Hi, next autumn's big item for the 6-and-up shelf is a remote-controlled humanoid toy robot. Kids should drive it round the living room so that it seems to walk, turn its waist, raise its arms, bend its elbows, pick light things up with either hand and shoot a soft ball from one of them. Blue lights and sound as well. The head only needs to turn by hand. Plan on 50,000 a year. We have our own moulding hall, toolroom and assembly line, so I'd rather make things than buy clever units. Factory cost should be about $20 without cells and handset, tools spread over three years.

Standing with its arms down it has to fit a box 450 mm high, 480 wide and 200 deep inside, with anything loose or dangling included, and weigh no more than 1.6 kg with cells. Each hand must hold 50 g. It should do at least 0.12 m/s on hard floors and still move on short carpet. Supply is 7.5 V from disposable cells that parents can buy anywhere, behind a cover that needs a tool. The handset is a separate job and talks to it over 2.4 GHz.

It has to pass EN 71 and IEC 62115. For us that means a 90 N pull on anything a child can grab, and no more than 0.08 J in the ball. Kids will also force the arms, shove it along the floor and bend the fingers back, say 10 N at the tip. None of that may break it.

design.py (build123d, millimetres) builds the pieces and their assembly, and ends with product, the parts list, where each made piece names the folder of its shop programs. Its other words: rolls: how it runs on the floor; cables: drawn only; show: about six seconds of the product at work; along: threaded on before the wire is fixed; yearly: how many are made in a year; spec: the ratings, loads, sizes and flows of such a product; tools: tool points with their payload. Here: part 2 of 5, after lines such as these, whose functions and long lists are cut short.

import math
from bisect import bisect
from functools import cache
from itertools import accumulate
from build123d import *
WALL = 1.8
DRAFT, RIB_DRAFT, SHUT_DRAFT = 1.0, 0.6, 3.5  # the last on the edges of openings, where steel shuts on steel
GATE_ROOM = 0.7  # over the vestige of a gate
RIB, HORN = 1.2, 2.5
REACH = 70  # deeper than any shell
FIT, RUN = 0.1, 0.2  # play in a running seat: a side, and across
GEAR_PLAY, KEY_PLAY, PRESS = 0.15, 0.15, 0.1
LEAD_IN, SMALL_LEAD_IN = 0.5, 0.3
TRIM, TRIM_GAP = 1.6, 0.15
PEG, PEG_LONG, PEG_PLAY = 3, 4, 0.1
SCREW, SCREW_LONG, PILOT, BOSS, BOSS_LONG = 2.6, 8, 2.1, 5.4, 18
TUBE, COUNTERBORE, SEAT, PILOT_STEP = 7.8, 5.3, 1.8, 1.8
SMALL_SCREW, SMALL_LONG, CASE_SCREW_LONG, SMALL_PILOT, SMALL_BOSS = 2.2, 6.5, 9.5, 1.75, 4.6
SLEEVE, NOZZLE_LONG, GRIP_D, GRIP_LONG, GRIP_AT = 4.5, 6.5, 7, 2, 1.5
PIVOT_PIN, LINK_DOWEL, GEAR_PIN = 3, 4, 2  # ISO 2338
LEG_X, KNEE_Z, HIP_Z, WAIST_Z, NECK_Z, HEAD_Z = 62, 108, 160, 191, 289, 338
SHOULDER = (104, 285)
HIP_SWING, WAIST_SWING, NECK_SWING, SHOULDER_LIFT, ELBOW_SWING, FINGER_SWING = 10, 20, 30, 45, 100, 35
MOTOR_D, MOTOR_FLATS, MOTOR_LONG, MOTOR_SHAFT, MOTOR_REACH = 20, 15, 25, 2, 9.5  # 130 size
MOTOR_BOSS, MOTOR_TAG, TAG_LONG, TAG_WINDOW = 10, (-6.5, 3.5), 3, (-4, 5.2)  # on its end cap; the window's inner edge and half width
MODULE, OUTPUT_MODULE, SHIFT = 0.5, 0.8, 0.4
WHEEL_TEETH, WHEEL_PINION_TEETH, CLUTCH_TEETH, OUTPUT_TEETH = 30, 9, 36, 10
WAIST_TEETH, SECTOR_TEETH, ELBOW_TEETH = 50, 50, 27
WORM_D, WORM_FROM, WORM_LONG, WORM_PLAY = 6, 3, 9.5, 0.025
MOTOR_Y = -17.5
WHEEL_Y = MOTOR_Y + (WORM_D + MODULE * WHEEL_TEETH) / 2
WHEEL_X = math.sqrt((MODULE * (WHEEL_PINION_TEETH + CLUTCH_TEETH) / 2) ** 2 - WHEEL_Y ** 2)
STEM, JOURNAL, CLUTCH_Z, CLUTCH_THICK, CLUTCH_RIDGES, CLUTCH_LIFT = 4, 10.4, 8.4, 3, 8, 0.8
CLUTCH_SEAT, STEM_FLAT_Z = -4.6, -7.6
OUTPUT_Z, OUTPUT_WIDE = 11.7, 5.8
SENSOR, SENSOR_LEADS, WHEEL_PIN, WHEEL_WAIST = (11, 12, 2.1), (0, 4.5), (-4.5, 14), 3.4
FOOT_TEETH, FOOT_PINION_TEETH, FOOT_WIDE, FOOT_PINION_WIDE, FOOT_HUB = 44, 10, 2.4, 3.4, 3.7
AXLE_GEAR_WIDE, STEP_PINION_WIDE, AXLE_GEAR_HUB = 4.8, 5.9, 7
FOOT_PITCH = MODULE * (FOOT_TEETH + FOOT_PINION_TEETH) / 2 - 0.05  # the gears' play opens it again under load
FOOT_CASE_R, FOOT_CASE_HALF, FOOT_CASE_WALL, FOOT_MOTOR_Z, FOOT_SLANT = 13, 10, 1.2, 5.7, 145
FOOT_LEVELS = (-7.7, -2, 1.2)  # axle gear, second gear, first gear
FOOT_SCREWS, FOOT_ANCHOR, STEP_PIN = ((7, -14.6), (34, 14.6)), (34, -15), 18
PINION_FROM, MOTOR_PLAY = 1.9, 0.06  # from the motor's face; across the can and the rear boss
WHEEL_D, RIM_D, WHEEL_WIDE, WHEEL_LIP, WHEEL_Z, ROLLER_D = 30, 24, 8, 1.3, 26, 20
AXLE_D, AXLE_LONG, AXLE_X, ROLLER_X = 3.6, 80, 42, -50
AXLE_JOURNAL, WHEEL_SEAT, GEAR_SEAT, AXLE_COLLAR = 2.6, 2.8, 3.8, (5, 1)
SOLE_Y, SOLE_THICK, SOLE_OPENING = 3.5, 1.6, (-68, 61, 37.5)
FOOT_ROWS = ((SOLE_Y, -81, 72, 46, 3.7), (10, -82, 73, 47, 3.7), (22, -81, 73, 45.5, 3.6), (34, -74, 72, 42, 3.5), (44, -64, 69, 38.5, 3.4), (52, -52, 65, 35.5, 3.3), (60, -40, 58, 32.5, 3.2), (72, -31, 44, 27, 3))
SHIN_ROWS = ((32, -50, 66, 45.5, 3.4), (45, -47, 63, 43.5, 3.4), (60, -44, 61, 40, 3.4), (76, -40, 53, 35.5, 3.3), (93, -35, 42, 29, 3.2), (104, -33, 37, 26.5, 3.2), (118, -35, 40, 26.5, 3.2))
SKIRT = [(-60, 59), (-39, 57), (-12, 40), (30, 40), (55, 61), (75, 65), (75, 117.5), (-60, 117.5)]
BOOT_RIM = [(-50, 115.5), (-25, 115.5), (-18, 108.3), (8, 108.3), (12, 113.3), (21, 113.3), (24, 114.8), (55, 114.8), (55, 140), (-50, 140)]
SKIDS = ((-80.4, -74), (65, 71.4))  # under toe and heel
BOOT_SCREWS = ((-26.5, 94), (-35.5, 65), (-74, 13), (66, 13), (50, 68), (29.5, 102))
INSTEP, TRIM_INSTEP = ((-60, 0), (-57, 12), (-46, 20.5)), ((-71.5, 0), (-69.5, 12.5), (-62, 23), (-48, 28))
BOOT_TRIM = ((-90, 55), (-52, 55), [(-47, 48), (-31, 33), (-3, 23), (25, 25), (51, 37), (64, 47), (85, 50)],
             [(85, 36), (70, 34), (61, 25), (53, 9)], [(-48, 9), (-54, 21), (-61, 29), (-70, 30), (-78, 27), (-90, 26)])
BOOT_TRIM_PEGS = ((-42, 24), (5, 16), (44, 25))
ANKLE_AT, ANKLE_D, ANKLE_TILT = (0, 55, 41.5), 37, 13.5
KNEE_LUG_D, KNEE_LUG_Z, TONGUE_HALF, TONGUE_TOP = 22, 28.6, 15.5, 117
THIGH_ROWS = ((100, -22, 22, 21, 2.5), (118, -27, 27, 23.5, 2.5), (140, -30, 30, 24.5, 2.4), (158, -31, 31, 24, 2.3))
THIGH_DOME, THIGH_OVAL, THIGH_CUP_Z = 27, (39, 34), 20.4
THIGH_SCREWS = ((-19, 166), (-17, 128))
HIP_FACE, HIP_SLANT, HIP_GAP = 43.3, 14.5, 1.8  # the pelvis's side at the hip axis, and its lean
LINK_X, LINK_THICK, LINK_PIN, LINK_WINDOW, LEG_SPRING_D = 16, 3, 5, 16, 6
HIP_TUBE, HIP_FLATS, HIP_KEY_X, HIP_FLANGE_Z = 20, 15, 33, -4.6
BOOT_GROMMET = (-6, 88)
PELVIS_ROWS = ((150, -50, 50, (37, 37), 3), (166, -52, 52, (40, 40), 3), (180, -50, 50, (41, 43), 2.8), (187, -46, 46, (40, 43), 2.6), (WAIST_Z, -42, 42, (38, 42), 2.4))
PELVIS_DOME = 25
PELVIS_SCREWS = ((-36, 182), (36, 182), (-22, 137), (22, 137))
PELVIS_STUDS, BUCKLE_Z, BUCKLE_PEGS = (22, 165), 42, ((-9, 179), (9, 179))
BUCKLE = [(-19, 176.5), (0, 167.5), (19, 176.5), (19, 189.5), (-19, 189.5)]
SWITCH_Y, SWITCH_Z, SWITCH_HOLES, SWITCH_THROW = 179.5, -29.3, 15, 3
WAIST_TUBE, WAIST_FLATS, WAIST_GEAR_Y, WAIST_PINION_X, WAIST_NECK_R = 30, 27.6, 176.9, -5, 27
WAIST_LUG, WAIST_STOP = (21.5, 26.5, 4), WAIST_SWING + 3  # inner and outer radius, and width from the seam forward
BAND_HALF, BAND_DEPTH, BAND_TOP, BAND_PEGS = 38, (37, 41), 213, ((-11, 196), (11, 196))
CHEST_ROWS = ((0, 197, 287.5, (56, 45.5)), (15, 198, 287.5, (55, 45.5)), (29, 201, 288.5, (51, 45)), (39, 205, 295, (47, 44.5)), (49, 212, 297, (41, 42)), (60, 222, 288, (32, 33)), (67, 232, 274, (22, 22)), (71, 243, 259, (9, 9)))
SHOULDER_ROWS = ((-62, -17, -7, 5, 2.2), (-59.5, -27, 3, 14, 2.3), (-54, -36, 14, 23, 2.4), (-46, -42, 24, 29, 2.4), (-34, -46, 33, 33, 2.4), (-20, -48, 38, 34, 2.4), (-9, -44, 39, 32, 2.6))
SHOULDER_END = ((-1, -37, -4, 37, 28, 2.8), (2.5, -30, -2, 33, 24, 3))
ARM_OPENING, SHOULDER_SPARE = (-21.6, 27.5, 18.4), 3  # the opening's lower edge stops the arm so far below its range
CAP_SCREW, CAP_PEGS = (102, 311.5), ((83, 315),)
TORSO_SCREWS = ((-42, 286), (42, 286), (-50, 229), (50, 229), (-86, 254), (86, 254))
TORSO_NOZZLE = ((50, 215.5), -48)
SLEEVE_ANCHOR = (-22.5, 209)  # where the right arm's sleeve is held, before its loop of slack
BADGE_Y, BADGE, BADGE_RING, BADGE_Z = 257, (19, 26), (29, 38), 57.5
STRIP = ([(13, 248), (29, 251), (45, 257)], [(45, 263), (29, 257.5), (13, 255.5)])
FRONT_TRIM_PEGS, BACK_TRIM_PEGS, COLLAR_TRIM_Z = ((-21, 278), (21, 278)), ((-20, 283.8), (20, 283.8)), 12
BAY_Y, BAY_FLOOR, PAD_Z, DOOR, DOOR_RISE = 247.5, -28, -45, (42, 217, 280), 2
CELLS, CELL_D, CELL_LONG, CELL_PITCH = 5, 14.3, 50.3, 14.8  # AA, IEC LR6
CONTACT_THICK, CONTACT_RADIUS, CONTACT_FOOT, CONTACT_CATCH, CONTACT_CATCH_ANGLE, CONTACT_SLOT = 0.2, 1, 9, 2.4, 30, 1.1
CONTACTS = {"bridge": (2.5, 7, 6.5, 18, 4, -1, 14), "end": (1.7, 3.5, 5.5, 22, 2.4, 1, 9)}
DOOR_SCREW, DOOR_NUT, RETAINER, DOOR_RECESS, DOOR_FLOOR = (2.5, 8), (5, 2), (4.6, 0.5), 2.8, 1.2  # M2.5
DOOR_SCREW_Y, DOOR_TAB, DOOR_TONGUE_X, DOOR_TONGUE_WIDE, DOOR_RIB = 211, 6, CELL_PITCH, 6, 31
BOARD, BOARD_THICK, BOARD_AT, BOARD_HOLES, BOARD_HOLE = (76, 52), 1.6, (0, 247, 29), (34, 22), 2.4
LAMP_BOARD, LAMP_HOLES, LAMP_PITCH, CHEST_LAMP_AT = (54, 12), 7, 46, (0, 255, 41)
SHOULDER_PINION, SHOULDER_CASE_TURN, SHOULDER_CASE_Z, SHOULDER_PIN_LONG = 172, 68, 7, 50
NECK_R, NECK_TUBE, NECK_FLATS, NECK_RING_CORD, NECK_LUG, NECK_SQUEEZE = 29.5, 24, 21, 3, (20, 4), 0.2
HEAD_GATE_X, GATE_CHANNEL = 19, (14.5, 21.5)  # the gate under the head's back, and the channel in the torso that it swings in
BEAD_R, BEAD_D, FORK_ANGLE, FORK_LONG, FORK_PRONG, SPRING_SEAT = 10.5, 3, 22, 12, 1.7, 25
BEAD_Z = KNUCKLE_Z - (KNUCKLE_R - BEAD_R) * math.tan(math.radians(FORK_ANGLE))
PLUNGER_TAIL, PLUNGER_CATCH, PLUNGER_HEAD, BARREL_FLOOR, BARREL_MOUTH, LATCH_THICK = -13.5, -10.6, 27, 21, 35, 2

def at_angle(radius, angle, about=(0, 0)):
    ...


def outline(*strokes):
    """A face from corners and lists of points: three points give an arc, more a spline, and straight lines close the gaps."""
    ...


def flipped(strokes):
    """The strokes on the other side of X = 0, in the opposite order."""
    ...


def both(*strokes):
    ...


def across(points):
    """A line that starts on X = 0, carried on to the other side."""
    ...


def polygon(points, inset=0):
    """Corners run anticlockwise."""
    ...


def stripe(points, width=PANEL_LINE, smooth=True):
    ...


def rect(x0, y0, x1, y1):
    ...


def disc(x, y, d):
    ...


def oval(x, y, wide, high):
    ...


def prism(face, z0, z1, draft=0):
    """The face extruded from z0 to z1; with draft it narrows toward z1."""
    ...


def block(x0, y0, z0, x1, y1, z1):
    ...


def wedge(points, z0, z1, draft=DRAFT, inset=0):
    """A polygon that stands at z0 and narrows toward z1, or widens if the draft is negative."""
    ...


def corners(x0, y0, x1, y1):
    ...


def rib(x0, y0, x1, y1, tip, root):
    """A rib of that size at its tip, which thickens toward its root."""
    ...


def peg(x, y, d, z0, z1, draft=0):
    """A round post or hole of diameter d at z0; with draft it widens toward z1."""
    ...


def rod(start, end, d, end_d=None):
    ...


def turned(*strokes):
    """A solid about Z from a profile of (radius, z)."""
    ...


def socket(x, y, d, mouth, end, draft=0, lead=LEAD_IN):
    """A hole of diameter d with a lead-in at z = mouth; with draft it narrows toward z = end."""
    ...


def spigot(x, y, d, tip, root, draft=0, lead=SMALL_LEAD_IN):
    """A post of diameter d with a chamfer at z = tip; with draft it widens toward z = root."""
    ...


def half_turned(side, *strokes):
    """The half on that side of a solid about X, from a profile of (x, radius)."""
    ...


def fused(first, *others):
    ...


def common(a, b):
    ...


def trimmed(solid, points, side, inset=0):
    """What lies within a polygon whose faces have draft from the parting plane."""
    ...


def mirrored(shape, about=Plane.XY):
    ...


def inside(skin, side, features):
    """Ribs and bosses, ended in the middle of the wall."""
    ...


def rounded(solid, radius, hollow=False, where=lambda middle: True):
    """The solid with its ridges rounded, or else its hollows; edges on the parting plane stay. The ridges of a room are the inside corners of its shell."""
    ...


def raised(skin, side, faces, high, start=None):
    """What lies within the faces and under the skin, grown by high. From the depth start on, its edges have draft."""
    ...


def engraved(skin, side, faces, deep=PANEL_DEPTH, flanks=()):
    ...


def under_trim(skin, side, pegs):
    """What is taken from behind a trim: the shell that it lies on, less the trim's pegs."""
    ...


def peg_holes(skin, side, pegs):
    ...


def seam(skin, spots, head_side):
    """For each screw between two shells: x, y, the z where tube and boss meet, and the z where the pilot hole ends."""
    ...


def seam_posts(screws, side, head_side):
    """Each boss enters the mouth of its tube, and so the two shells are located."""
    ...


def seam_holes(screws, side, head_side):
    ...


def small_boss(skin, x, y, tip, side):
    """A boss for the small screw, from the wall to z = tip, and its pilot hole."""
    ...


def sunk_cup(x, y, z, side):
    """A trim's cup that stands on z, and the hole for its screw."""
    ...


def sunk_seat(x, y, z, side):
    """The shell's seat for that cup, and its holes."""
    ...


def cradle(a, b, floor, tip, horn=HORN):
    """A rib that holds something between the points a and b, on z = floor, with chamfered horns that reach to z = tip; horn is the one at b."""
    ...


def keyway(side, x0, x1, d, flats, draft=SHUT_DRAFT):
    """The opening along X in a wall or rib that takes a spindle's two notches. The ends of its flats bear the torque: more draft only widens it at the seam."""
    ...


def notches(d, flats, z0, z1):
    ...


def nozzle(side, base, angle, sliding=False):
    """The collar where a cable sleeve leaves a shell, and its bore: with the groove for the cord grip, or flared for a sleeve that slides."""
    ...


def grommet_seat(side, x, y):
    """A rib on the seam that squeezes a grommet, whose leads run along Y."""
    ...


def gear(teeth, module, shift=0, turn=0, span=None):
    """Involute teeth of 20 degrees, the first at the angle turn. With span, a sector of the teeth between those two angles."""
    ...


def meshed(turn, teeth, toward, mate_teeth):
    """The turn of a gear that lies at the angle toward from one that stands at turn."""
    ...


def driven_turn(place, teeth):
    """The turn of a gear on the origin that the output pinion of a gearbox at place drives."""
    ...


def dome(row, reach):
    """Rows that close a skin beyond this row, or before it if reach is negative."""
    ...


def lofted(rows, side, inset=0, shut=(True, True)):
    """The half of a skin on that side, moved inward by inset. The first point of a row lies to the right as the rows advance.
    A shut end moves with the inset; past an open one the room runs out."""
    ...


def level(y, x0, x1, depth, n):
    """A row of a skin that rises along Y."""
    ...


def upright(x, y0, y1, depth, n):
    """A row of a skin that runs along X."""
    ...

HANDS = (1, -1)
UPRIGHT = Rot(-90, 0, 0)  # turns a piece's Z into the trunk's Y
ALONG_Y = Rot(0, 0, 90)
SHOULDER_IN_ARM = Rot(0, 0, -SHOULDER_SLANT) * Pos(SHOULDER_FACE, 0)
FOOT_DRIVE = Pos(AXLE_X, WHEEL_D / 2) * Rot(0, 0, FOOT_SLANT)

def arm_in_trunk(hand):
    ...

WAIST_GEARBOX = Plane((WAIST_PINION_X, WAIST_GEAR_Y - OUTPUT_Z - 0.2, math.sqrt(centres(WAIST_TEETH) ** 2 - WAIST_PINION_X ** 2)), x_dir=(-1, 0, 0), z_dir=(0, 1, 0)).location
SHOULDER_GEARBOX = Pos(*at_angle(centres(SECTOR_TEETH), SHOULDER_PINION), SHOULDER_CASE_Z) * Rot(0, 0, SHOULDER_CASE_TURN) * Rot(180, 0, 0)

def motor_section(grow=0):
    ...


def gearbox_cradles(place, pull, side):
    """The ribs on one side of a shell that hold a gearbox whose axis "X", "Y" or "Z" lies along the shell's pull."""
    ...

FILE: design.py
def make_position_sensor():
    with BuildPart() as sensor:
        Box(*SENSOR, align=(Align.CENTER, Align.CENTER, Align.MIN))
        add(peg(0, 0, 6.1, 0, 3), mode=Mode.SUBTRACT)
    return sensor.part


def make_sensor_rotor():
    with BuildPart() as rotor:
        add(peg(0, 0, 6, 0.05, SENSOR[2]))
        add(peg(0, 0, STEM + 0.04, 0, 3).cut(block(1.52, -3, 0, 3, 3, 3)), mode=Mode.SUBTRACT)
    return rotor.part


def coil(outer, wire, coils, free, fitted):
    return {"wire": wire, "outer": outer, "active_coils": coils, "free_length": free, "fitted_length": fitted, "ends": "closed"}


SPRINGS = {"clutch": coil(5.8, 0.6, 6, 17, CLUTCH_Z - CLUTCH_THICK - CLUTCH_SEAT), "leg": coil(LEG_SPRING_D, 0.6, 9, 22, LINK_WINDOW),
           "claw": coil(11.6, 0.7, 4, 29, SPRING_SEAT - BEAD_Z - 0.7), "launcher": coil(6.2, 0.5, 7, 20, PLUNGER_HEAD - BARREL_FLOOR), "latch": coil(4, 0.4, 8, 12, 9)}


def spring(name):
    size = SPRINGS[name]
    with BuildPart() as tube:
        with BuildSketch():
            Circle(size["outer"] / 2)
            Circle(size["outer"] / 2 - size["wire"], mode=Mode.SUBTRACT)
        extrude(amount=size["fitted_length"])
    return tube.part


def make_clutch_spring():
    return spring("clutch")


def make_leg_spring():
    return spring("leg")


def make_claw_spring():
    return spring("claw")


def make_launcher_spring():
    return spring("launcher")


def make_latch_spring():
    return spring("latch")


WHEEL_TURN = meshed(0, CLUTCH_TEETH, math.degrees(math.atan2(WHEEL_Y, WHEEL_X)), WHEEL_PINION_TEETH)
WORM_TURN = -360 * (WHEEL_X - WORM_FROM) / (math.pi * MODULE) - (WHEEL_TURN + 90) * WHEEL_TEETH
MOTOR_IN_CASE = Plane((0, MOTOR_Y, 0), x_dir=(0, 1, 0), z_dir=(1, 0, 0)).location


# ---------------------------------------------------------------- Foot drive: motor, three spur stages, axle and wheels

def foot_case_plan(inset=0):
    r, long = FOOT_CASE_R - inset, 3 * FOOT_PITCH
    return outline([(0, r), (-r, 0), (0, -r)], [(long, -r), (long + r, 0), (long, r)])


def motor_pilots(top, floor):
    """Four ribs that locate the front of the motor's can: two on a flat, two on its round sides."""
    lead_in = Solid.extrude(Plane.XZ.offset(-2) * outline((-1, top - 1 - LEAD_IN), (1 + LEAD_IN, top + 1), (-1, top + 1)), (0, -4, 0))
    blade = rib(0, -RIB / 2, 6, RIB / 2, top, floor).cut(lead_in)
    places = [place for way in (1, -1) for place in (Pos(MOTOR_FLATS / 2 + MOTOR_PLAY, way * 3), Rot(0, 0, way * 115) * Pos(MOTOR_D / 2 + MOTOR_PLAY, 0))]
    return [common(Pos(3 * FOOT_PITCH, 0) * place * blade, prism(foot_case_plan(FOOT_CASE_WALL / 2), top, floor)) for place in places]


def make_foot_case():
    top, floor = FOOT_CASE_HALF - FOOT_CASE_WALL, FOOT_CASE_WALL - FOOT_CASE_HALF
    with BuildPart() as case:
        add(rounded(prism(foot_case_plan(-0.15), top, -FOOT_CASE_HALF, RIB_DRAFT), 1.5 * FOOT_CASE_WALL, where=lambda p: p.Z < floor))
        add([peg(x, y, 5.4, -FOOT_CASE_HALF, top, RIB_DRAFT) for x, y in FOOT_SCREWS])
        add(peg(*FOOT_ANCHOR, 6.4, -FOOT_CASE_HALF, top, RIB_DRAFT))
        add(rounded(prism(foot_case_plan(FOOT_CASE_WALL - 0.15), top, floor, RIB_DRAFT), FOOT_CASE_WALL / 2, where=lambda p: p.Z < 0), mode=Mode.SUBTRACT)
        for k in (1, 2):
            seat = FOOT_LEVELS[k] - STEP_PINION_WIDE - FIT
            add([peg(k * FOOT_PITCH, 0, 4, seat, floor - 0.5, RIB_DRAFT), peg(k * FOOT_PITCH, 0, 5, -FOOT_CASE_HALF - 0.6, floor - 0.4)])
            add(socket(k * FOOT_PITCH, 0, GEAR_PIN + 0.04, seat, -STEP_PIN / 2 - FIT, lead=SMALL_LEAD_IN), mode=Mode.SUBTRACT)
        add([rib(3 * FOOT_PITCH + 2, way * 5, 3 * FOOT_PITCH + 3.2, way * 12, FOOT_MOTOR_Z - FIT, floor - 0.5) for way in (1, -1)])
        add(motor_pilots(top, floor - 0.5))
        add([peg(x, y, SMALL_PILOT, top, floor, -0.5) for x, y in FOOT_SCREWS], mode=Mode.SUBTRACT)
        add(socket(0, 0, AXLE_GEAR_HUB + GEAR_PLAY, floor, -FOOT_CASE_HALF, lead=SMALL_LEAD_IN), mode=Mode.SUBTRACT)
        add([socket(*FOOT_ANCHOR, PEG + FIT, mouth, -FOOT_CASE_WALL / 2, RIB_DRAFT) for mouth in (-FOOT_CASE_HALF, top)], mode=Mode.SUBTRACT)
    return case.part


def motor_cup(grow, end):
    return Pos(3 * FOOT_PITCH, 0) * prism(motor_section(grow + 0.25).faces()[0], FOOT_CASE_HALF - FOOT_CASE_WALL, FOOT_MOTOR_Z + MOTOR_LONG + end, RIB_DRAFT)


def make_foot_lid():
    """The end of its cup centres the motor's rear boss; the tags stand out through the window beside it, and the leads are soldered on there."""
    under, end, x = FOOT_CASE_HALF - FOOT_CASE_WALL, FOOT_MOTOR_Z + MOTOR_LONG + FIT, 3 * FOOT_PITCH
    mouth = Pos(x, 0) * prism(motor_section(0.25 + LEAD_IN).faces()[0], under, under + 2 * LEAD_IN, 30)
    window = block(x - MOTOR_FLATS / 2 + 0.1, -TAG_WINDOW[1], end - 1, x + TAG_WINDOW[0], TAG_WINDOW[1], end + 3)
    with BuildPart() as lid:
        add([prism(foot_case_plan(-0.15), under, FOOT_CASE_HALF), motor_cup(FOOT_CASE_WALL, FOOT_CASE_WALL + FIT), peg(0, 0, 6.6, under, FOOT_CASE_HALF + 0.6)])
        add([peg(*spot, 6.8, under, FOOT_CASE_HALF) for spot in (*FOOT_SCREWS, FOOT_ANCHOR)])
        for k in (1, 2):
            seat = FOOT_LEVELS[k] + FOOT_WIDE + FOOT_HUB + FIT
            add(peg(k * FOOT_PITCH, 0, 4.6, seat, FOOT_CASE_HALF + 0.6, RIB_DRAFT))
            add(socket(k * FOOT_PITCH, 0, GEAR_PIN + 0.04, seat, STEP_PIN / 2 + FIT), mode=Mode.SUBTRACT)
        add([motor_cup(0.03, FIT), mouth, window, socket(x, 0, MOTOR_BOSS + MOTOR_PLAY, end, end + 3, lead=SMALL_LEAD_IN)], mode=Mode.SUBTRACT)
        add([socket(0, 0, AXLE_D + GEAR_PLAY, under, 12, lead=SMALL_LEAD_IN), socket(*FOOT_ANCHOR, PEG + FIT, FOOT_CASE_HALF, 0)], mode=Mode.SUBTRACT)
        add([peg(*spot, SMALL_SCREW + 0.2, 0, 12) for spot in FOOT_SCREWS], mode=Mode.SUBTRACT)
    return lid.part


def make_motor_pinion():
    """The floor of its bore stops on the end of the motor's shaft."""
    floor = FOOT_PINION_WIDE + PINION_FROM - MOTOR_REACH
    with BuildPart() as pinion:
        extrude(gear(FOOT_PINION_TEETH, MODULE, SHIFT), FOOT_PINION_WIDE)
        add(peg(0, 0, 3.8, floor - 1, 0, DRAFT))
        add(socket(0, 0, MOTOR_SHAFT - PRESS, FOOT_PINION_WIDE, floor, lead=SMALL_LEAD_IN), mode=Mode.SUBTRACT)
    return pinion.part


def make_step_gear():
    """Its gate lies on a step in the end of the hub, below the face that runs on the lid."""
    with BuildPart() as wheel:
        extrude(gear(FOOT_TEETH, MODULE, -SHIFT), FOOT_WIDE)
        extrude(gear(FOOT_PINION_TEETH, MODULE, SHIFT), -STEP_PINION_WIDE)
        add(peg(0, 0, 3.8, FOOT_WIDE + FOOT_HUB, 0, DRAFT))
        add(block(0.5, -3, FOOT_WIDE + FOOT_HUB - GATE_ROOM, 3, 3, 7), mode=Mode.SUBTRACT)
        add(socket(0, 0, GEAR_PIN + GEAR_PLAY, -STEP_PINION_WIDE, 7, lead=SMALL_LEAD_IN), mode=Mode.SUBTRACT)
    return wheel.part


def make_axle_gear():
    """Twice as wide as the others, it bears the shock of a robot that is shoved along. It passes freely over the axle as far as its own seat, and stops on the collar there."""
    collar = AXLE_GEAR_WIDE - AXLE_COLLAR[1]
    with BuildPart() as wheel:
        extrude(gear(FOOT_TEETH, MODULE, -SHIFT), AXLE_GEAR_WIDE)
        add([peg(0, 0, AXLE_GEAR_HUB + 2, -0.9, 0), spigot(0, 0, AXLE_GEAR_HUB, -3, 0)])
        add(turned((4.1, AXLE_GEAR_WIDE), (4.2, 1.8), (8, 1.8), (8.1, AXLE_GEAR_WIDE)), mode=Mode.SUBTRACT)
        add([peg(0, 0, AXLE_COLLAR[0] + RUN, collar, AXLE_GEAR_WIDE), socket(0, 0, GEAR_SEAT - PRESS, collar, -3, lead=0.2)], mode=Mode.SUBTRACT)
    return wheel.part


def axle_profile():
    """(radius, z): journal, wheel seat and shoulder at each end, and between them the gear's seat and its collar."""
    end, hub, top = AXLE_LONG / 2, WHEEL_Z + WHEEL_WIDE + WHEEL_LIP, FOOT_LEVELS[0] + AXLE_GEAR_WIDE
    collar, start = top - AXLE_COLLAR[1], FOOT_LEVELS[0] - 3
    tip = [(AXLE_D, WHEEL_Z), (WHEEL_SEAT, WHEEL_Z), (WHEEL_SEAT, hub - LEAD_IN), (AXLE_JOURNAL, hub), (AXLE_JOURNAL, end - LEAD_IN), (AXLE_JOURNAL - 2 * SMALL_LEAD_IN, end), (0, end)]
    middle = [(AXLE_D, start - LEAD_IN), (GEAR_SEAT, start), (GEAR_SEAT, collar), (AXLE_COLLAR[0], collar), (AXLE_COLLAR[0], top), (AXLE_D, top)]
    return [(round(d / 2, 2), round(z, 2)) for d, z in (*[(d, -z) for d, z in tip[::-1]], *middle, *tip)]


def make_axle():
    """Knurled where the wheels and the gear are pressed on; the toe takes the same axle, without a gear."""
    with BuildPart() as axle:
        add(turned(*axle_profile()))
    return axle.part


def wheel_profile(d, lip):
    """Hub, web and rim, with a lip at the outer edge."""
    bore, r, wide = (WHEEL_SEAT - PRESS) / 2, d / 2, WHEEL_WIDE + WHEEL_LIP
    edge = [(r, WHEEL_WIDE), (r + lip - 0.1, WHEEL_WIDE), (r + lip, wide)] if lip else [(r + 0.1, wide)]
    web = wide - 1.6
    wheel = turned((bore + 0.15, 0), (3, 0), (3.1, web), (r - 1.6, web), (r - 1.5, 0), (r - 0.1 * bool(lip), 0), *edge, (bore, wide), (bore, 0.8))
    return rounded(wheel, 0.8, hollow=True, where=lambda p: abs(p.Z - web) < FIT and math.hypot(p.X, p.Y) < r - 1)


def make_wheel():
    with BuildPart() as wheel:
        add(wheel_profile(RIM_D, 1.2))
    return wheel.part


def make_roller():
    with BuildPart() as roller:
        add(wheel_profile(ROLLER_D - 0.2, 0))
    return roller.part


def make_tyre():
    r, bore = WHEEL_D / 2, RIM_D / 2 - 0.3
    with BuildPart() as tyre:
        add(turned((bore - 0.1, 0), (r - 1, 0), [(r - 0.3, 0.7), (r, WHEEL_WIDE / 2), (r - 0.3, WHEEL_WIDE - 0.7)], (r - 1, WHEEL_WIDE), (bore, WHEEL_WIDE)))
    return tyre.part


SECOND_TURN = meshed(0, FOOT_TEETH, 0, FOOT_PINION_TEETH)
FIRST_TURN = meshed(SECOND_TURN, FOOT_TEETH, 0, FOOT_PINION_TEETH)
PINION_TURN = meshed(FIRST_TURN, FOOT_TEETH, 0, FOOT_PINION_TEETH)


# ---------------------------------------------------------------- Legs: drawn for the left, whose outer side is +Z

FOOT = tuple(level(*row) for row in FOOT_ROWS)
SHIN = tuple(level(*row) for row in SHIN_ROWS)
THIGH = (*(level(*row) for row in THIGH_ROWS[:-1]), *dome(level(*THIGH_ROWS[-1]), THIGH_DOME))
KNEE_PINS = ((0, PIVOT_PIN, 50), (LINK_X, LINK_DOWEL, 40))  # x, diameter, length
AXLES = ((AXLE_X, WHEEL_D / 2), (ROLLER_X, ROLLER_D / 2))
LEG_SPRING_Y = (KNEE_Z + HIP_Z) / 2


def foot_skin(side, inset):
    return lofted(FOOT, side, inset, (True, False))


def shin_skin(side, inset):
    return lofted(SHIN, side, inset, (False, False))


@cache
def boot_skin(side, inset):
    return fused(foot_skin(side, inset), trimmed(shin_skin(side, inset), SKIRT, side, inset), peg(0, KNEE_Z, KNEE_LUG_D - 2 * inset, side * (KNEE_LUG_Z - inset), 0, DRAFT))


def sole_plan(grow=0):
    front, back, half = SOLE_OPENING
    point = (half - 12) * math.tan(math.radians(SHUT_DRAFT))  # its ends lean from the boot's seam
    edge = [(back + grow + point, 0), (back + grow, half - 12), (back - 6 + grow, half + grow), (front + 6 - grow, half + grow), (front - grow, half - 12), (front - grow - point, 0)]
    return edge + [(x, -z) for x, z in edge[-2:0:-1]]


def boot_openings(side):
    sole = Solid.extrude(Plane.XZ.offset(20) * outline(*[(x, side * z) for x, z in sole_plan() if z >= 0]), (0, 27, 0))
    lug = peg(0, KNEE_Z, KNEE_LUG_D + 0.1, side * (KNEE_LUG_Z + 1), side * (TONGUE_HALF + 0.4), SHUT_DRAFT)
    return sole, wedge(BOOT_RIM, 0, side * 40, -SHUT_DRAFT).cut(lug)


def over_instep(line, top):
    """An upright prism behind a line of (X, Z) that curves round the shin."""
    plan = outline([(x, z) for z, x in across([(z, x) for x, z in line])], (-38, line[-1][1]), (-38, -line[-1][1]))
    return Solid.extrude(Plane.XZ.offset(-30) * plan, (0, top - 30, 0))


def boot_half(side):
    screws, anchor = seam(boot_skin, BOOT_SCREWS, -1), (FOOT_DRIVE * Pos(FOOT_ANCHOR)).position
    bearing, cheek = side * (WHEEL_Z + WHEEL_WIDE + WHEEL_LIP + RUN), side * (TONGUE_HALF + RUN)
    shin_plate = outline([(-60, 85), (-38, 87), (-29, 94), (-23, 106)], (-23, 125), (-60, 125))
    side_plate = outline((-31, 56), (-10, 43), (29, 43), (48, 59), (70, 66), (70, 75), (34, 69), (2, 88), (-6, 88), (-27, 72))
    features = [*seam_posts(screws, side, -1), *[peg(x, y, 6.4, bearing, side * REACH, DRAFT) for x, y in AXLES],
                peg(anchor.X, anchor.Y, 6, side * (FOOT_CASE_HALF + FIT), side * REACH, RIB_DRAFT), spigot(anchor.X, anchor.Y, PEG - 0.1, side * 5.5, side * 12, RIB_DRAFT, LEAD_IN),
                *[peg(x, KNEE_Z, d + 3, cheek, side * REACH, DRAFT) for x, d, _ in KNEE_PINS],
                grommet_seat(side, *BOOT_GROMMET), *[rib(x, SOLE_Y + WALL + SOLE_THICK + 0.9, x + RIB, 13, side * 33, side * 50) for x in (-35, -8, 18)]]  # the ribs hold the sole down
    holes = [*seam_holes(screws, side, -1), *[socket(x, y, AXLE_JOURNAL + RUN, bearing, side * (AXLE_LONG / 2 + 0.3), lead=2 * LEAD_IN) for x, y in AXLES],
             *peg_holes(foot_skin, side, BOOT_TRIM_PEGS), *[socket(x, KNEE_Z, d + 0.05, cheek, side * (long / 2 + FIT)) for x, d, long in KNEE_PINS]]
    with BuildPart() as boot:
        add(boot_skin(side, 0))
        add([wedge(corners(x0, SOLE_Y - 1.1, x1, SOLE_Y + 1), 0, side * 7.5) for x0, x1 in SKIDS])
        add([raised(shin_skin, side, [shin_plate, side_plate, rect(14, 108.5, 60, 125)], 0.9, 0), common(foot_skin(side, -0.9), over_instep(INSTEP, 58)), peg(0, KNEE_Z, KNEE_LUG_D - 7, side * (KNEE_LUG_Z + 0.8), side * 20)])
        add(boot_skin(side, WALL), mode=Mode.SUBTRACT)
        add(boot_openings(side), mode=Mode.SUBTRACT)
        add(inside(boot_skin, side, features))
        add(holes, mode=Mode.SUBTRACT)
        if side > 0:
            add(peg(*ANKLE_AT[:2], PEG + PEG_PLAY, ANKLE_AT[2] - 4, REACH, RIB_DRAFT), mode=Mode.SUBTRACT)
    return boot.part


@cache
def make_left_boot_outer():
    return boot_half(1)


@cache
def make_left_boot_inner():
    return boot_half(-1)


def make_right_boot_outer():
    return mirrored(make_left_boot_outer())


def make_right_boot_inner():
    return mirrored(make_left_boot_inner())


@cache
def make_boot_trim_left():
    with BuildPart() as trim:
        add(raised(foot_skin, 1, [outline(*BOOT_TRIM)], TRIM, 0))
        add([under_trim(foot_skin, 1, BOOT_TRIM_PEGS), over_instep(TRIM_INSTEP, 70)], mode=Mode.SUBTRACT)
    return trim.part


def make_boot_trim_right():
    return mirrored(make_boot_trim_left())


ANKLE_SEAT = Pos(ANKLE_AT) * Rot(-ANKLE_TILT, 0, 0) * Pos(0, 0, 1)


def make_ankle_disc():
    r = ANKLE_D / 2
    with BuildPart() as cover:
        add(ANKLE_SEAT * turned((0, 2.6), (r - 5, 2.2), (r - 2, 0), [(r, 0), (r - 1.6, 2.6), (r - 4.5, 3.8)], (10, 4.1), (9.6, 3.7), (8.8, 3.7), (8.4, 4.2), (0, 4.4)))
        add(peg(*ANKLE_AT[:2], PEG, ANKLE_AT[2] - 3.5, ANKLE_AT[2] + 4.4, RIB_DRAFT))
    return cover.part


SOLE_IN_LEG = Pos(0, SOLE_Y + WALL + 0.72) * UPRIGHT


def make_sole():
    """Its rim lies in the boot, on z = 0."""
    notches = [rect(x0, way * (WHEEL_Z - 1), x1, way * 50) for x0, x1 in ((AXLE_X - 14, 80), (-80, ROLLER_X + 10.5)) for way in (1, -1)]
    with BuildPart() as sole:
        extrude(polygon(sole_plan(2)), SOLE_THICK)
        add(wedge(sole_plan(-0.3), 0, -WALL))
        add(wedge(sole_plan(-1.9), SOLE_THICK, SOLE_THICK - WALL), mode=Mode.SUBTRACT)
        add([prism(notch, -3, 3) for notch in (*notches, rect(AXLE_X - 18, -FOOT_CASE_HALF - 2, AXLE_X + 13, FOOT_CASE_HALF + 2))], mode=Mode.SUBTRACT)
    return sole.part


def hip_plane(gap):
    """All that lies toward the pelvis from the thigh's inner face."""
    return Pos(0, HIP_Z, HIP_FACE - LEG_X) * Rot(HIP_SLANT, 0, 0) * block(-60, -45, -40, 60, 45, gap)


def thigh_loft(side, inset):
    return lofted(THIGH, side, inset, (False, True))


@cache
def thigh_skin(side, inset):
    skin = thigh_loft(side, inset)
    if side < 0:
        hub = Solid.make_loft([oval(0, HIP_Z - 4, 55 - 2 * inset - less, 52 - 2 * inset - less).outer_wire().moved(Pos(0, 0, z)) for z, less in ((0, 0), (-30, 2))])
        skin = skin.fuse(hub).cut(hip_plane(HIP_GAP + inset))
    knee = fused(wedge(corners(-40, 80, 40, TONGUE_TOP + inset), side * (TONGUE_HALF - inset), side * 30, -DRAFT), peg(0, KNEE_Z, KNEE_LUG_D + 2.4 + 2 * inset, side * (TONGUE_HALF - inset), side * 30, DRAFT))
    return skin.cut(knee)


def swing_slot():
    r, half = LINK_DOWEL / 2 + FIT, HIP_SWING + 0.1
    arc = lambda radius, way: [at_angle(radius, way * a, (0, KNEE_Z)) for a in (-half, 0, half)]
    ends = [at_angle(LINK_X, way * half, (0, KNEE_Z)) for way in (1, -1)]
    return outline(arc(LINK_X + r, 1), [arc(LINK_X + r, 1)[-1], at_angle(r, half + 90, ends[0]), arc(LINK_X - r, -1)[0]],
                   arc(LINK_X - r, -1), [arc(LINK_X - r, -1)[-1], at_angle(r, -half - 90, ends[1]), arc(LINK_X + r, 1)[0]])


def thigh_half(side):
    screws, clear, floor = seam(thigh_skin, THIGH_SCREWS, -1), side * (LINK_THICK / 2 + 0.15), side * (LEG_SPRING_D / 2 + 0.15)
    features = [*seam_posts(screws, side, -1), peg(0, KNEE_Z, 6.4, side * 8, side * REACH, DRAFT),
                cradle((LINK_X, LEG_SPRING_Y - LINK_WINDOW / 2), (LINK_X, LEG_SPRING_Y + LINK_WINDOW / 2), floor, clear)]
    holes = [*seam_holes(screws, side, -1), socket(0, KNEE_Z, PIVOT_PIN + RUN, side * TONGUE_HALF, 0), prism(swing_slot(), 0, side * 20)]
    if side > 0:
        seat, seat_holes = sunk_seat(0, HIP_Z, THIGH_CUP_Z, 1)
        features += [seat, rib(LINK_X - RIB / 2, HIP_Z - 5, LINK_X + RIB / 2, HIP_Z + 5, LINK_THICK + FIT, 30)]
        holes += [seat_holes, *peg_holes(thigh_loft, 1, [(0, HIP_Z - 11)])]
    else:
        features.append(peg(0, HIP_Z, HIP_TUBE + 3.6, HIP_FLANGE_Z - FIT, -REACH, DRAFT))
        holes.append(peg(0, HIP_Z, HIP_TUBE + RUN, HIP_FLANGE_Z, -30, -0.5))
    with BuildPart() as thigh:
        add(thigh_skin(side, 0))
        add(thigh_skin(side, WALL), mode=Mode.SUBTRACT)
        add(inside(thigh_skin, side, features))
        add(holes, mode=Mode.SUBTRACT)
    return thigh.part


@cache
def make_left_thigh_outer():
    return thigh_half(1)


@cache
def make_left_thigh_inner():
    return thigh_half(-1)


def make_right_thigh_outer():
    return mirrored(make_left_thigh_outer())


def make_right_thigh_inner():
    return mirrored(make_left_thigh_inner())


def make_thigh_oval():
    cup, hole = sunk_cup(0, HIP_Z, THIGH_CUP_Z, 1)
    with BuildPart() as cover:
        add(raised(thigh_loft, 1, [oval(0, HIP_Z, *THIGH_OVAL)], TRIM))
        add(under_trim(thigh_loft, 1, [(0, HIP_Z - 11)]).cut(cup), mode=Mode.SUBTRACT)
        add(hole, mode=Mode.SUBTRACT)
    return cover.part


HIP_NOTCH = (HIP_KEY_X - LEG_X - 1, HIP_FACE - LEG_X + 2.8)  # it takes a rib and the wall of the pelvis


def hip_notches():
    return [Rot(0, 0, 90) * notch for notch in notches(HIP_TUBE, HIP_FLATS, *HIP_NOTCH)]


def make_hip_bracket():
    """Keyed into the pelvis: the thigh turns on its tube, the link on its pin, and the foot's wires pass through."""
    r, end, top = HIP_TUBE / 2, HIP_NOTCH[0] - 2.5, -LINK_THICK / 2 - FIT
    bore = peg(0, 0, HIP_TUBE - 6, end, 0, RIB_DRAFT).cut(*[wedge(corners(-r, way * (HIP_FLATS / 2 - 1.8), r, way * r), end, HIP_NOTCH[1] + 1.8, RIB_DRAFT) for way in (1, -1)])
    with BuildPart() as bracket:
        add(turned((0, end), (r - 0.8, end), (r - 0.25, end + 0.6), (r, HIP_FLANGE_Z), (r + 2, HIP_FLANGE_Z), (r + 2, top), (0, top)))
        add(prism(outline((4, r + 1), (4, -r - 1), [(LINK_X + 2, -5.2), (LINK_X + 5.5, 0), (LINK_X + 2, 5.2)]), HIP_FLANGE_Z, top))
        add(spigot(LINK_X, 0, LINK_PIN - 0.1, LINK_THICK, top, RIB_DRAFT, LEAD_IN))
        add([bore, peg(LINK_X, 0, 1.8, HIP_FLANGE_Z, LINK_THICK, 0.5), *hip_notches()], mode=Mode.SUBTRACT)
    return bracket.part

def make_leg_link():
    """With the thigh it forms a parallelogram that keeps the boot level. Its spring is sprung over the two prongs in its window beforehand."""
    half = (HIP_Z - KNEE_Z) / 2
    prongs = [outline(*[(x, way * (LINK_WINDOW / 2 - y)) for x, y in ((-1.5, -1), (1.5, -1), (1.5, 2), (0.7, 3.2), (-0.7, 3.2), (-1.5, 2))]) for way in (1, -1)]
    with BuildPart() as link:
        extrude(outline([(4.6, half), (0, half + 4.6), (-4.6, half)], (-5.2, 0), [(-4, -half), (0, -half - 4), (4, -half)], (5.2, 0)), LINK_THICK / 2, both=True)
        window = block(-LEG_SPRING_D / 2 - 0.15, -LINK_WINDOW / 2, -2, LEG_SPRING_D / 2 + 0.15, LINK_WINDOW / 2, 2)
        add([*[socket(0, y, d + RUN, way * LINK_THICK / 2, 0, lead=SMALL_LEAD_IN) for y, d in ((half, LINK_PIN), (-half, LINK_DOWEL)) for way in (1, -1)], window], mode=Mode.SUBTRACT)
        add([prism(prong, -LINK_THICK / 2, LINK_THICK / 2) for prong in prongs])
    return link.part


# ---------------------------------------------------------------- Pelvis and waist

PELVIS = (*dome(level(*PELVIS_ROWS[0]), -PELVIS_DOME), *(level(*row) for row in PELVIS_ROWS[1:]))
SWITCH_WELL = corners(-10, SWITCH_Y - 5.5, 10, SWITCH_Y + 5.5)
SWITCH_WELL_Z = -38


def pelvis_loft(side, inset):
    return lofted(PELVIS, side, inset)


@cache
def pelvis_skin(side, inset):
    low, high = (HIP_FACE + way * 50 * math.tan(math.radians(HIP_SLANT)) for way in (-1, 1))
    skin = trimmed(pelvis_loft(side, inset), [(-low, HIP_Z - 50), (low, HIP_Z - 50), (high, HIP_Z + 50), (-high, HIP_Z + 50)], side, inset)
    return skin if side > 0 else skin.cut(wedge(SWITCH_WELL, SWITCH_WELL_Z + inset, -60, -4, -inset))


def pelvis_openings(side):
    """For the hip brackets, the waist collar, and the two stop lugs of the torso's front."""
    hips = [Pos(way * 50, HIP_Z) * keyway(side, -25, 25, HIP_TUBE - 0.25, HIP_FLATS) for way in (1, -1)]
    inner, outer = (at_angle(WAIST_LUG[2] * (side > 0), WAIST_STOP + 90, at_angle(r, WAIST_STOP)) for r in (WAIST_LUG[0] - 0.4, WAIST_LUG[1] + 5))
    lean = math.tan(math.radians(SHUT_DRAFT))
    plan = ((inner[0] - inner[1] * lean, 0), inner, outer, (outer[0] + outer[1] * lean, 0))
    slots = [Solid.extrude(Plane.XZ.offset(4 - WAIST_Z) * outline(*[(way * x, side * z) for x, z in plan]), (0, 8, 0)) for way in (1, -1)]
    return [*hips, *slots, rod((0, WAIST_GEAR_Y, 0), (0, WAIST_Z + 30, 0), WAIST_TUBE + RUN)]


def pelvis_half(side):
    screws, gear_top = seam(pelvis_skin, PELVIS_SCREWS, -1), WAIST_GEAR_Y + OUTPUT_WIDE
    keys = [Pos(way * HIP_KEY_X, HIP_Z) * rib(-0.8, -16, 0.8, 13.5, 0, side * 45) for way in (1, -1)]
    features = [*seam_posts(screws, side, -1), *keys, *gearbox_cradles(WAIST_GEARBOX, "Y", side), rib(-19, gear_top + 0.3, 19, gear_top + 1.4, 0, side * 50)]
    holes = seam_holes(screws, side, -1)
    if side > 0:
        holes += peg_holes(pelvis_loft, 1, BUCKLE_PEGS)
    else:
        for way in (1, -1):
            boss, pilot = small_boss(pelvis_skin, way * SWITCH_HOLES / 2, SWITCH_Y, SWITCH_Z, -1)
            features.append(boss)
            holes.append(pilot)
        holes.append(block(-2.6 - SWITCH_THROW / 2, SWITCH_Y - 2.7, -30, 2.6 + SWITCH_THROW / 2, SWITCH_Y + 2.7, -50))
    with BuildPart() as pelvis:
        add(pelvis_skin(side, 0))
        if side > 0:
            studs = [(way * PELVIS_STUDS[0], PELVIS_STUDS[1]) for way in (1, -1)]
            add(raised(pelvis_loft, 1, [*[disc(x, y, 16) for x, y in studs], both([(7.5, 160), (8, 150), (8.5, 140), (7, 128)])], 0.8))
            add(raised(pelvis_loft, 1, [disc(x, y, 10) for x, y in studs], 1.8))
            lines = [stripe([(way * x, y) for x, y in ((19, 155), (18, 148), (20, 140), (21, 133))]) for way in (1, -1)]
            add(engraved(pelvis_loft, 1, lines), mode=Mode.SUBTRACT)
            add(engraved(pelvis_loft, 1, [stripe([(x * 1.08, y + 2.6), (x * 0.92, y - 2.6)]) for x, y in studs], -1.3), mode=Mode.SUBTRACT)
        add(rounded(pelvis_skin(side, WALL), WALL / 2, where=lambda p: abs(p.X) > 20 or p.Y > WAIST_Z - 3.5), mode=Mode.SUBTRACT)
        add(inside(pelvis_skin, side, features))
        add([*holes, *pelvis_openings(side)], mode=Mode.SUBTRACT)
    return pelvis.part


def make_pelvis_front():
    return pelvis_half(1)


def make_pelvis_back():
    return pelvis_half(-1)


def make_buckle():
    with BuildPart() as buckle:
        add([wedge(BUCKLE, 30, BUCKLE_Z + 0.7, 2, -0.4), wedge(BUCKLE, BUCKLE_Z, BUCKLE_Z + 1.5, 2, 1.4)])
        add(under_trim(pelvis_loft, 1, BUCKLE_PEGS), mode=Mode.SUBTRACT)
        add([wedge(BUCKLE, BUCKLE_Z + 0.6, 50, -2, 3.2), peg(0, 181, PEG + PEG_PLAY, 30, 50)], mode=Mode.SUBTRACT)
    return buckle.part


def make_buckle_inlay():
    with BuildPart() as inlay:
        add(wedge(BUCKLE, BUCKLE_Z + 0.65, BUCKLE_Z + 2, 15, 4.2))
        add(peg(0, 181, PEG, BUCKLE_Z - 0.7, BUCKLE_Z + 1))
    return inlay.part


def make_power_switch():
    """A panel slide switch; its plate lies on z = 0 and its knob points to -Z."""
    with BuildPart() as switch:
        add([block(-9.8, -2.9, 0, 9.8, 2.9, 0.5), block(-5.2, -2.9, 0, 5.2, 2.9, 6)])
        add([block(-2.5 - SWITCH_THROW / 2, -2.55, 0, 2.5 + SWITCH_THROW / 2, 2.55, 3), *[peg(way * SWITCH_HOLES / 2, 0, 2.4, 0, 1) for way in (1, -1)]], mode=Mode.SUBTRACT)
    return switch.part


def make_switch_knob():
    with BuildPart() as knob:
        add(block(-2.5, -2.5, -13, 2.5, 2.5, 2.95))
        chamfer(knob.edges().group_by(Axis.Z)[0], 0.5)
    return knob.part


WAIST_COLLAR_AT = Pos(0, WAIST_GEAR_Y) * UPRIGHT


def waist_notches():
    low = WAIST_Z + 0.2 - WAIST_GEAR_Y
    return notches(WAIST_TUBE, WAIST_FLATS, low, low + WALL + 0.3)


def spindle(d, start, end, wall=2.6):
    """A tube along Z that narrows a little toward its end, and its bore."""
    way = math.copysign(1, end - start)
    lean = abs(end - start) * math.tan(math.radians(0.5))
    return turned((0, start), (d / 2, start), (d / 2 - lean, end - way * 0.5), (d / 2 - lean - 0.5, end), (0, end)), peg(0, 0, d - 2 * wall - 2 * lean, end, start - way * 8, 0.5)


def make_waist_collar():
    """Keyed into the torso, it turns in the pelvis."""
    tube, bore = spindle(WAIST_TUBE, OUTPUT_WIDE, 22)
    with BuildPart() as collar:
        extrude(gear(WAIST_TEETH, OUTPUT_MODULE, -SHIFT, driven_turn(WAIST_COLLAR_AT.inverse() * WAIST_GEARBOX, WAIST_TEETH)), OUTPUT_WIDE)
        add(tube)
        add([bore, turned((14.2, 0), (17, 0), (16.9, OUTPUT_WIDE - 2), (14.3, OUTPUT_WIDE - 2)), *waist_notches()], mode=Mode.SUBTRACT)
    return collar.part


def band_skin(side, inset):
    """An upright half cylinder of oval plan."""
    plan = oval(0, 0, 2 * (BAND_HALF - inset), 2 * (BAND_DEPTH[side < 0] - inset))
    whole = Solid.extrude(Plane.XZ.offset(-WAIST_Z + 3) * plan, (0, BAND_TOP - WAIST_Z + 6, 0))
    return common(whole, block(-50, 150, 0, 50, 250, side * 60))


def band_half(side):
    bottom = WAIST_Z + 0.3
    plate = both((12.5, bottom - 2), (14.5, BAND_TOP + 2)) if side > 0 else both((21, bottom - 2), (27, BAND_TOP + 2))
    grooves = [wedge(corners(way * (16 if side > 0 else 26), y, way * 45, y + 1), 0, side * 45, -RIB_DRAFT) for y in (bottom + 3.4, bottom + 7.8) for way in (1, -1)]
    with BuildPart() as band:
        add([band_skin(side, 0), raised(band_skin, side, [plate], 1.4)])
        add([groove.cut(band_skin(side, 0.8)) for groove in grooves], mode=Mode.SUBTRACT)
        if side > 0:
            add(peg(0, 200.5, 3, BAND_DEPTH[0] + 1, 50), mode=Mode.SUBTRACT)
        else:
            add(raised(band_skin, -1, [both((11, bottom + 2.5), (14.5, BAND_TOP + 2))], 2.6, 30))
        add(band_skin(side, WALL + 0.2).cut(*[peg(x, y, PEG, side * 21.5, side * 50, RIB_DRAFT) for x, y in BAND_PEGS]), mode=Mode.SUBTRACT)
        add(wedge(corners(-50, bottom, 50, BAND_TOP), 0, side * 50, RIB_DRAFT), mode=Mode.INTERSECT)
        add(chest_skin(side, -0.3), mode=Mode.SUBTRACT)
        if side < 0:
            add(wedge(corners(-9, 201, 9, 220), -30, -60, -DRAFT), mode=Mode.SUBTRACT)  # for the door's tab
    return band.part


def make_waist_band_front():
    return band_half(1)


def make_waist_band_back():
    return band_half(-1)


# ---------------------------------------------------------------- Torso

CHEST = tuple(upright(x, y0, y1, depth, (2.5, 4.4)) for x, y0, y1, depth in (*((-x, *rest) for x, *rest in CHEST_ROWS[:0:-1]), *CHEST_ROWS))
SHOULDER_SKIN = (*(upright(*row) for row in SHOULDER_ROWS), *SHOULDER_END)
WING_LONG, WING_TILT = CONTACTS["bridge"][2], math.radians(CONTACTS["bridge"][3])
CONTACT_RISE = CONTACT_THICK * math.cos(WING_TILT) + WING_LONG * math.sin(WING_TILT) + (CONTACT_RADIUS + CONTACT_THICK) * (1 - math.cos(WING_TILT))
BAY = corners(-CELLS * CELL_PITCH / 2 - 0.2, BAY_Y - CELL_LONG / 2 - CONTACT_RISE, CELLS * CELL_PITCH / 2 + 0.2, BAY_Y + CELL_LONG / 2 + CONTACT_RISE)
BOARD_SCREWS = [(BOARD_AT[0] + a * BOARD_HOLES[0], BOARD_AT[1] + b * BOARD_HOLES[1]) for a in (1, -1) for b in (1, -1)]
CHEST_LAMP_SCREWS = [(way * LAMP_HOLES, CHEST_LAMP_AT[1]) for way in (1, -1)]
BRIDGES = [("bridge", CELL_PITCH * (k - 1.5), 1 - 2 * (k % 2)) for k in range(CELLS - 1)]  # x, and +1 at the top of the bay
CONTACT_PLACES = [*BRIDGES, *[("end", way * CELL_PITCH * (CELLS - 1) / 2, way) for way in (-1, 1)]]  # the lower end is plus
NUT_Z = PAD_Z + DOOR_RECESS + DOOR_FLOOR
NECK_FLANGE = NECK_Z - 0.1 - WALL - (1 - NECK_SQUEEZE) * NECK_RING_CORD
NECK_STOP = NECK_LUG[0] * math.sin(math.radians(NECK_SWING)) + NECK_LUG[1] * math.cos(math.radians(NECK_SWING)) + 0.1


def chest_skin(side, inset):
    return lofted(CHEST, side, inset)


@cache
def shoulder_skin(side, inset):
    """The left shoulder, in the trunk's frame."""
    return arm_in_trunk(1) * SHOULDER_IN_ARM * lofted(SHOULDER_SKIN, side, inset)


@cache
def torso_skin(side, inset):
    waist = trimmed(ALONG_Y * half_turned(side, (185, 0), (215, 0), (215, WAIST_NECK_R - inset), (185, WAIST_NECK_R - inset)), corners(-40, WAIST_Z + 0.2, 40, 212), side, inset)
    neck = trimmed(ALONG_Y * half_turned(side, (270, 0), (295, 0), (295, NECK_R - 1.5 - inset), (270, NECK_R - 1.5 - inset)), corners(-40, 275, 40, NECK_Z - 0.1), side, inset)
    parts = [chest_skin(side, inset), shoulder_skin(side, inset), mirrored(shoulder_skin(side, inset), Plane.YZ), waist, neck]
    if side < 0:
        parts.append(wedge(corners(-DOOR_TAB - 0.5, DOOR_SCREW_Y - 3.6, DOOR_TAB + 0.5, DOOR_SCREW_Y + 4), PAD_Z + inset, -25, -3, inset))
    return fused(*parts)


def arm_opening(hand):
    low, high, half = ARM_OPENING
    lean = 6 * math.tan(math.radians(SHUT_DRAFT))
    plan = outline([(low, -6), (low + 3.8, -half + 3.8), (low + 13, -half)], [(high - 13, -half), (high - 3.8, -half + 3.8), (high, -6)], (high + lean, 0),
                   [(high, 6), (high - 3.8, half - 3.8), (high - 13, half)], [(low + 13, half), (low + 3.8, half - 3.8), (low, 6)], (low - lean, 0))
    return arm_in_trunk(hand) * SHOULDER_IN_ARM * Solid.extrude(Plane.YZ.offset(-11) * plan, (REACH, 0, 0))


def torso_nozzles(side):
    """The left sleeve hangs in a loop of 200. The right one hangs in a loop of 86 and needs 125 with the arm raised: it draws the rest out of its slack in the torso."""
    (x, y), angle = TORSO_NOZZLE
    return [nozzle(side, (x, y), angle), nozzle(side, (-x, y), 180 - angle, sliding=True)]


def sleeve_anchor(side):
    """A web on the seam that the cord grip pulls against, and across it a blade with a notch for the grip."""
    (x, y), start, end = SLEEVE_ANCHOR, GRIP_AT - FIT, GRIP_AT + GRIP_LONG + FIT
    web = rib(x + end, WAIST_Z, x + end + RIB, y + 5.5, 0, side * REACH).cut(rod((x, y, 0), (x + 8, y, 0), SLEEVE + 0.1))
    blade = rib(x + start - 2, y - RIB / 2, x + end + RIB + 1.5, y + RIB / 2, side * (SLEEVE / 2 + 0.2), side * REACH)
    return fused(web, blade.cut(wedge(corners(x + start, y - 3, x + end + RIB / 2, y + 3), side * (GRIP_D / 2 + FIT), 0, -RIB_DRAFT)))


def torso_openings(side):
    return [*map(arm_opening, HANDS), *[bore for _, bore in torso_nozzles(side)], rod((0, NECK_Z - 8, 0), (0, NECK_Z + 60, 0), NECK_TUBE + RUN),
            ALONG_Y * keyway(side, WAIST_Z - 30, WAIST_Z + 6, WAIST_TUBE, WAIST_FLATS)]


def strip_plan(grow=0):
    """The two windows of the chest light."""
    lower, upper = ([(x + grow * (k - 1) * way, y + grow * -way) for k, (x, y) in enumerate(line)] for line, way in zip(STRIP, (1, -1)))
    return [outline(lower, upper), outline(*flipped([lower, upper]))]


def chest_lines():
    belly = across([(0, 217), (14, 218.3), (26, 222), (40, 229.5), (48, 233.5), (53, 228)])
    sides = [[(way * x, y) for x, y in ((44, 262.3), (50, 265), (54.5, 266), (58, 262), (61.5, 252), (63, 243))] for way in (1, -1)]
    return [stripe(belly), stripe([(-25.5, 221.8), (-16, 231.5), (16, 231.5), (25.5, 221.8)], smooth=False), *map(stripe, sides)]


def back_lines():
    return [stripe([(way * x, y) for x, y in points]) for points in (((41, 267.5), (47.5, 268), (54, 261), (58.5, 252), (64, 246)), ((41, 240), (51, 238.3), (56, 235), (58, 231))) for way in (1, -1)]


def contact_at(kind, x, end):
    """A contact's frame: its wings rise along Z and its leg points to -Y. A bridge lies with its back on the wall of the bay, an end contact with its back on the cell."""
    wall = Plane((x, BAY[1 + end][1], BAY_FLOOR - CELL_D / 2), x_dir=(-end, 0, 0), z_dir=(0, -end, 0)).location
    return wall if kind == "bridge" else wall * Pos(0, 0, CONTACT_RISE) * Rot(0, 180, 0)


def contact_slot(kind, x, end):
    half, y = CONTACTS[kind][4] / 2 + FIT, BAY[1 + end][1] - end * (kind == "end") * (CONTACT_RISE - CONTACT_THICK - 0.05)
    return block(x - half, y, BAY_FLOOR - 1, x + half, y - end * CONTACT_SLOT, BAY_FLOOR + 3)


def hexagon(flats):
    return [at_angle(flats / math.sqrt(3), 60 * k) for k in range(6)]


def bay_box(grow):
    return rounded(wedge(BAY, BAY_FLOOR + grow, -REACH, -DRAFT, -grow), WALL / 2 + grow, where=lambda p: p.Z > 1 - REACH)


def battery_bay():
    """The boss of the door's screw, and what is taken out of it and of the box for the cells: the nut is pressed in from behind, and the screw's retainer lies in front."""
    flats, top = DOOR_NUT[0] - 0.06, NUT_Z + DOOR_NUT[1] + LEAD_IN
    boss = peg(0, DOOR_SCREW_Y, 8.4, top, -REACH, DRAFT)
    screw = [prism(polygon(hexagon(flats)), NUT_Z, top), wedge(hexagon(flats), top - LEAD_IN, top + 0.1, -30), peg(0, 0, DOOR_SCREW[0] + RUN, PAD_Z, top), socket(0, 0, RETAINER[0] + 0.4, PAD_Z, PAD_Z + DOOR_RECESS, lead=SMALL_LEAD_IN)]
    return boss, [bay_box(0), *[contact_slot(*spot) for spot in CONTACT_PLACES], *tongue_slots(), Pos(0, DOOR_SCREW_Y) * fused(*screw)]


def tongue_slots():
    half = DOOR_TONGUE_WIDE / 2 + 0.3
    return [wedge(corners(x - half, BAY[2][1] - 2, x + half, DOOR[2] + 0.2), -35, -REACH, -RIB_DRAFT) for x in (DOOR_TONGUE_X, -DOOR_TONGUE_X)]


def torso_half(side):
    screws, pivots = seam(torso_skin, TORSO_SCREWS, -1), [(hand * SHOULDER[0], SHOULDER[1]) for hand in HANDS]
    features = [*seam_posts(screws, side, -1), *[peg(x, y, 6.6, side * ARM_OPENING[2], side * REACH, DRAFT) for x, y in pivots],
                *[r for hand in HANDS for r in gearbox_cradles(arm_in_trunk(hand) * SHOULDER_GEARBOX, "Z", side)], sleeve_anchor(side)]
    holes = [*seam_holes(screws, side, -1), *[socket(x, y, PIVOT_PIN + 0.05, side * ARM_OPENING[2], side * (SHOULDER_PIN_LONG / 2 + FIT), lead=2 * LEAD_IN) for x, y in pivots],
             *[peg(hand * CAP_SCREW[0], CAP_SCREW[1], (BOSS if side > 0 else TUBE) + 1, side * 15, side * REACH) for hand in HANDS],
             *peg_holes(torso_skin, side, [(hand * x, y) for x, y in CAP_PEGS for hand in HANDS]), *peg_holes(chest_skin, side, FRONT_TRIM_PEGS if side > 0 else BACK_TRIM_PEGS),
             *[peg(x, y, PEG + 0.2, side * 18, side * 28.5) for x, y in BAND_PEGS]]
    room = torso_skin(side, WALL)
    if side < 0:
        nut_boss, pockets = battery_bay()
        room = rounded(room.cut(bay_box(WALL)), WALL / 2, where=lambda p: p.Z < BAY_FLOOR and abs(p.X) < DOOR[0] and DOOR[1] < p.Y < DOOR[2])
        holes += pockets
        features += [nut_boss, *[rib(way * NECK_STOP, NECK_FLANGE - 2, way * (NECK_STOP + 2.8), NECK_Z + 2, -12, -40) for way in (1, -1)]]
    else:
        for (x, y), tip in (*[(spot, BOARD_AT[2]) for spot in BOARD_SCREWS], *[(spot, CHEST_LAMP_AT[2]) for spot in CHEST_LAMP_SCREWS]):
            boss, pilot = small_boss(chest_skin, x, y, tip, 1)
            features.append(boss)
            holes.append(pilot)
        holes += [peg(0, BADGE_Y, PEG + PEG_PLAY, 45, REACH), prism(oval(0, BADGE_Y, *BADGE), BADGE_Z - 1, REACH), *[prism(window, 30, REACH) for window in strip_plan()]]
    with BuildPart() as torso:
        add([torso_skin(side, 0), *[collar for collar, _ in torso_nozzles(side)]])
        add(engraved(chest_skin, side, chest_lines() if side > 0 else back_lines()), mode=Mode.SUBTRACT)
        if side > 0:
            add(common(raised(chest_skin, 1, [oval(0, BADGE_Y, *BADGE_RING)], 2.4, 38), block(-20, 230, 0, 20, 280, BADGE_Z)))
            add([wedge(corners(way * WAIST_LUG[0], WAIST_Z - 2.2, way * WAIST_LUG[1], WAIST_Z + 1), 0, WAIST_LUG[2]) for way in (1, -1)])
        add(wedge(corners(GATE_CHANNEL[0], NECK_Z - GATE_ROOM, GATE_CHANNEL[1], NECK_Z + 2), 0, side * NECK_R, -DRAFT), mode=Mode.SUBTRACT)
        add(room, mode=Mode.SUBTRACT)
        add(inside(torso_skin, side, features))
        add([*holes, *torso_openings(side)], mode=Mode.SUBTRACT)
    return torso.part


def make_torso_front():
    return torso_half(1)


def make_torso_back():
    return torso_half(-1)


def neck_clearance():
    return rod((0, NECK_Z - 9, 0), (0, NECK_Z + 20, 0), 2 * NECK_R + 1)


def make_front_collar_trim():
    plan = both((32.5, 300), [(32.5, 292), (31, 283), (27, 274.5), (21, 270.5), (13, 268.5)]).cut(oval(0, BADGE_Y, BADGE_RING[0] + 0.6, BADGE_RING[1] + 0.6))
    with BuildPart() as trim:
        add(raised(chest_skin, 1, plan.faces(), TRIM, COLLAR_TRIM_Z))
        add([under_trim(chest_skin, 1, FRONT_TRIM_PEGS), neck_clearance()], mode=Mode.SUBTRACT)
    return trim.part


def make_back_collar_trim():
    with BuildPart() as trim:
        add(raised(chest_skin, -1, [both((32.5, 300), (32.5, 288), (29, 281.4))], TRIM, COLLAR_TRIM_Z))
        add([under_trim(chest_skin, -1, BACK_TRIM_PEGS), neck_clearance()], mode=Mode.SUBTRACT)
    return trim.part


def make_badge():
    with BuildPart() as badge:
        extrude(oval(0, 0, BADGE[0] - 0.3, BADGE[1] - 0.3), 2.4)
        fillet(badge.edges().sort_by(Axis.Z)[-1], 1.4)
        add(peg(0, 0, PEG, -3, 0))
    return badge.part


def make_light_strip():
    """Two lenses that fill the chest's windows, on a flange that is cemented behind the wall."""
    flange = both((12, 245), (30, 248), (47.5, 255), (47.5, 265), (29, 260.5), (11, 258.5), (11, 250.5))
    with BuildPart() as strip:
        add(raised(chest_skin, 1, strip_plan(-0.15), -0.6))
        add(raised(chest_skin, 1, [flange], -WALL - 0.1))
        add(chest_skin(1, WALL + 1.3), mode=Mode.SUBTRACT)
    return strip.part


CAP_SCREWS = [(*CAP_SCREW, 12, 29)]
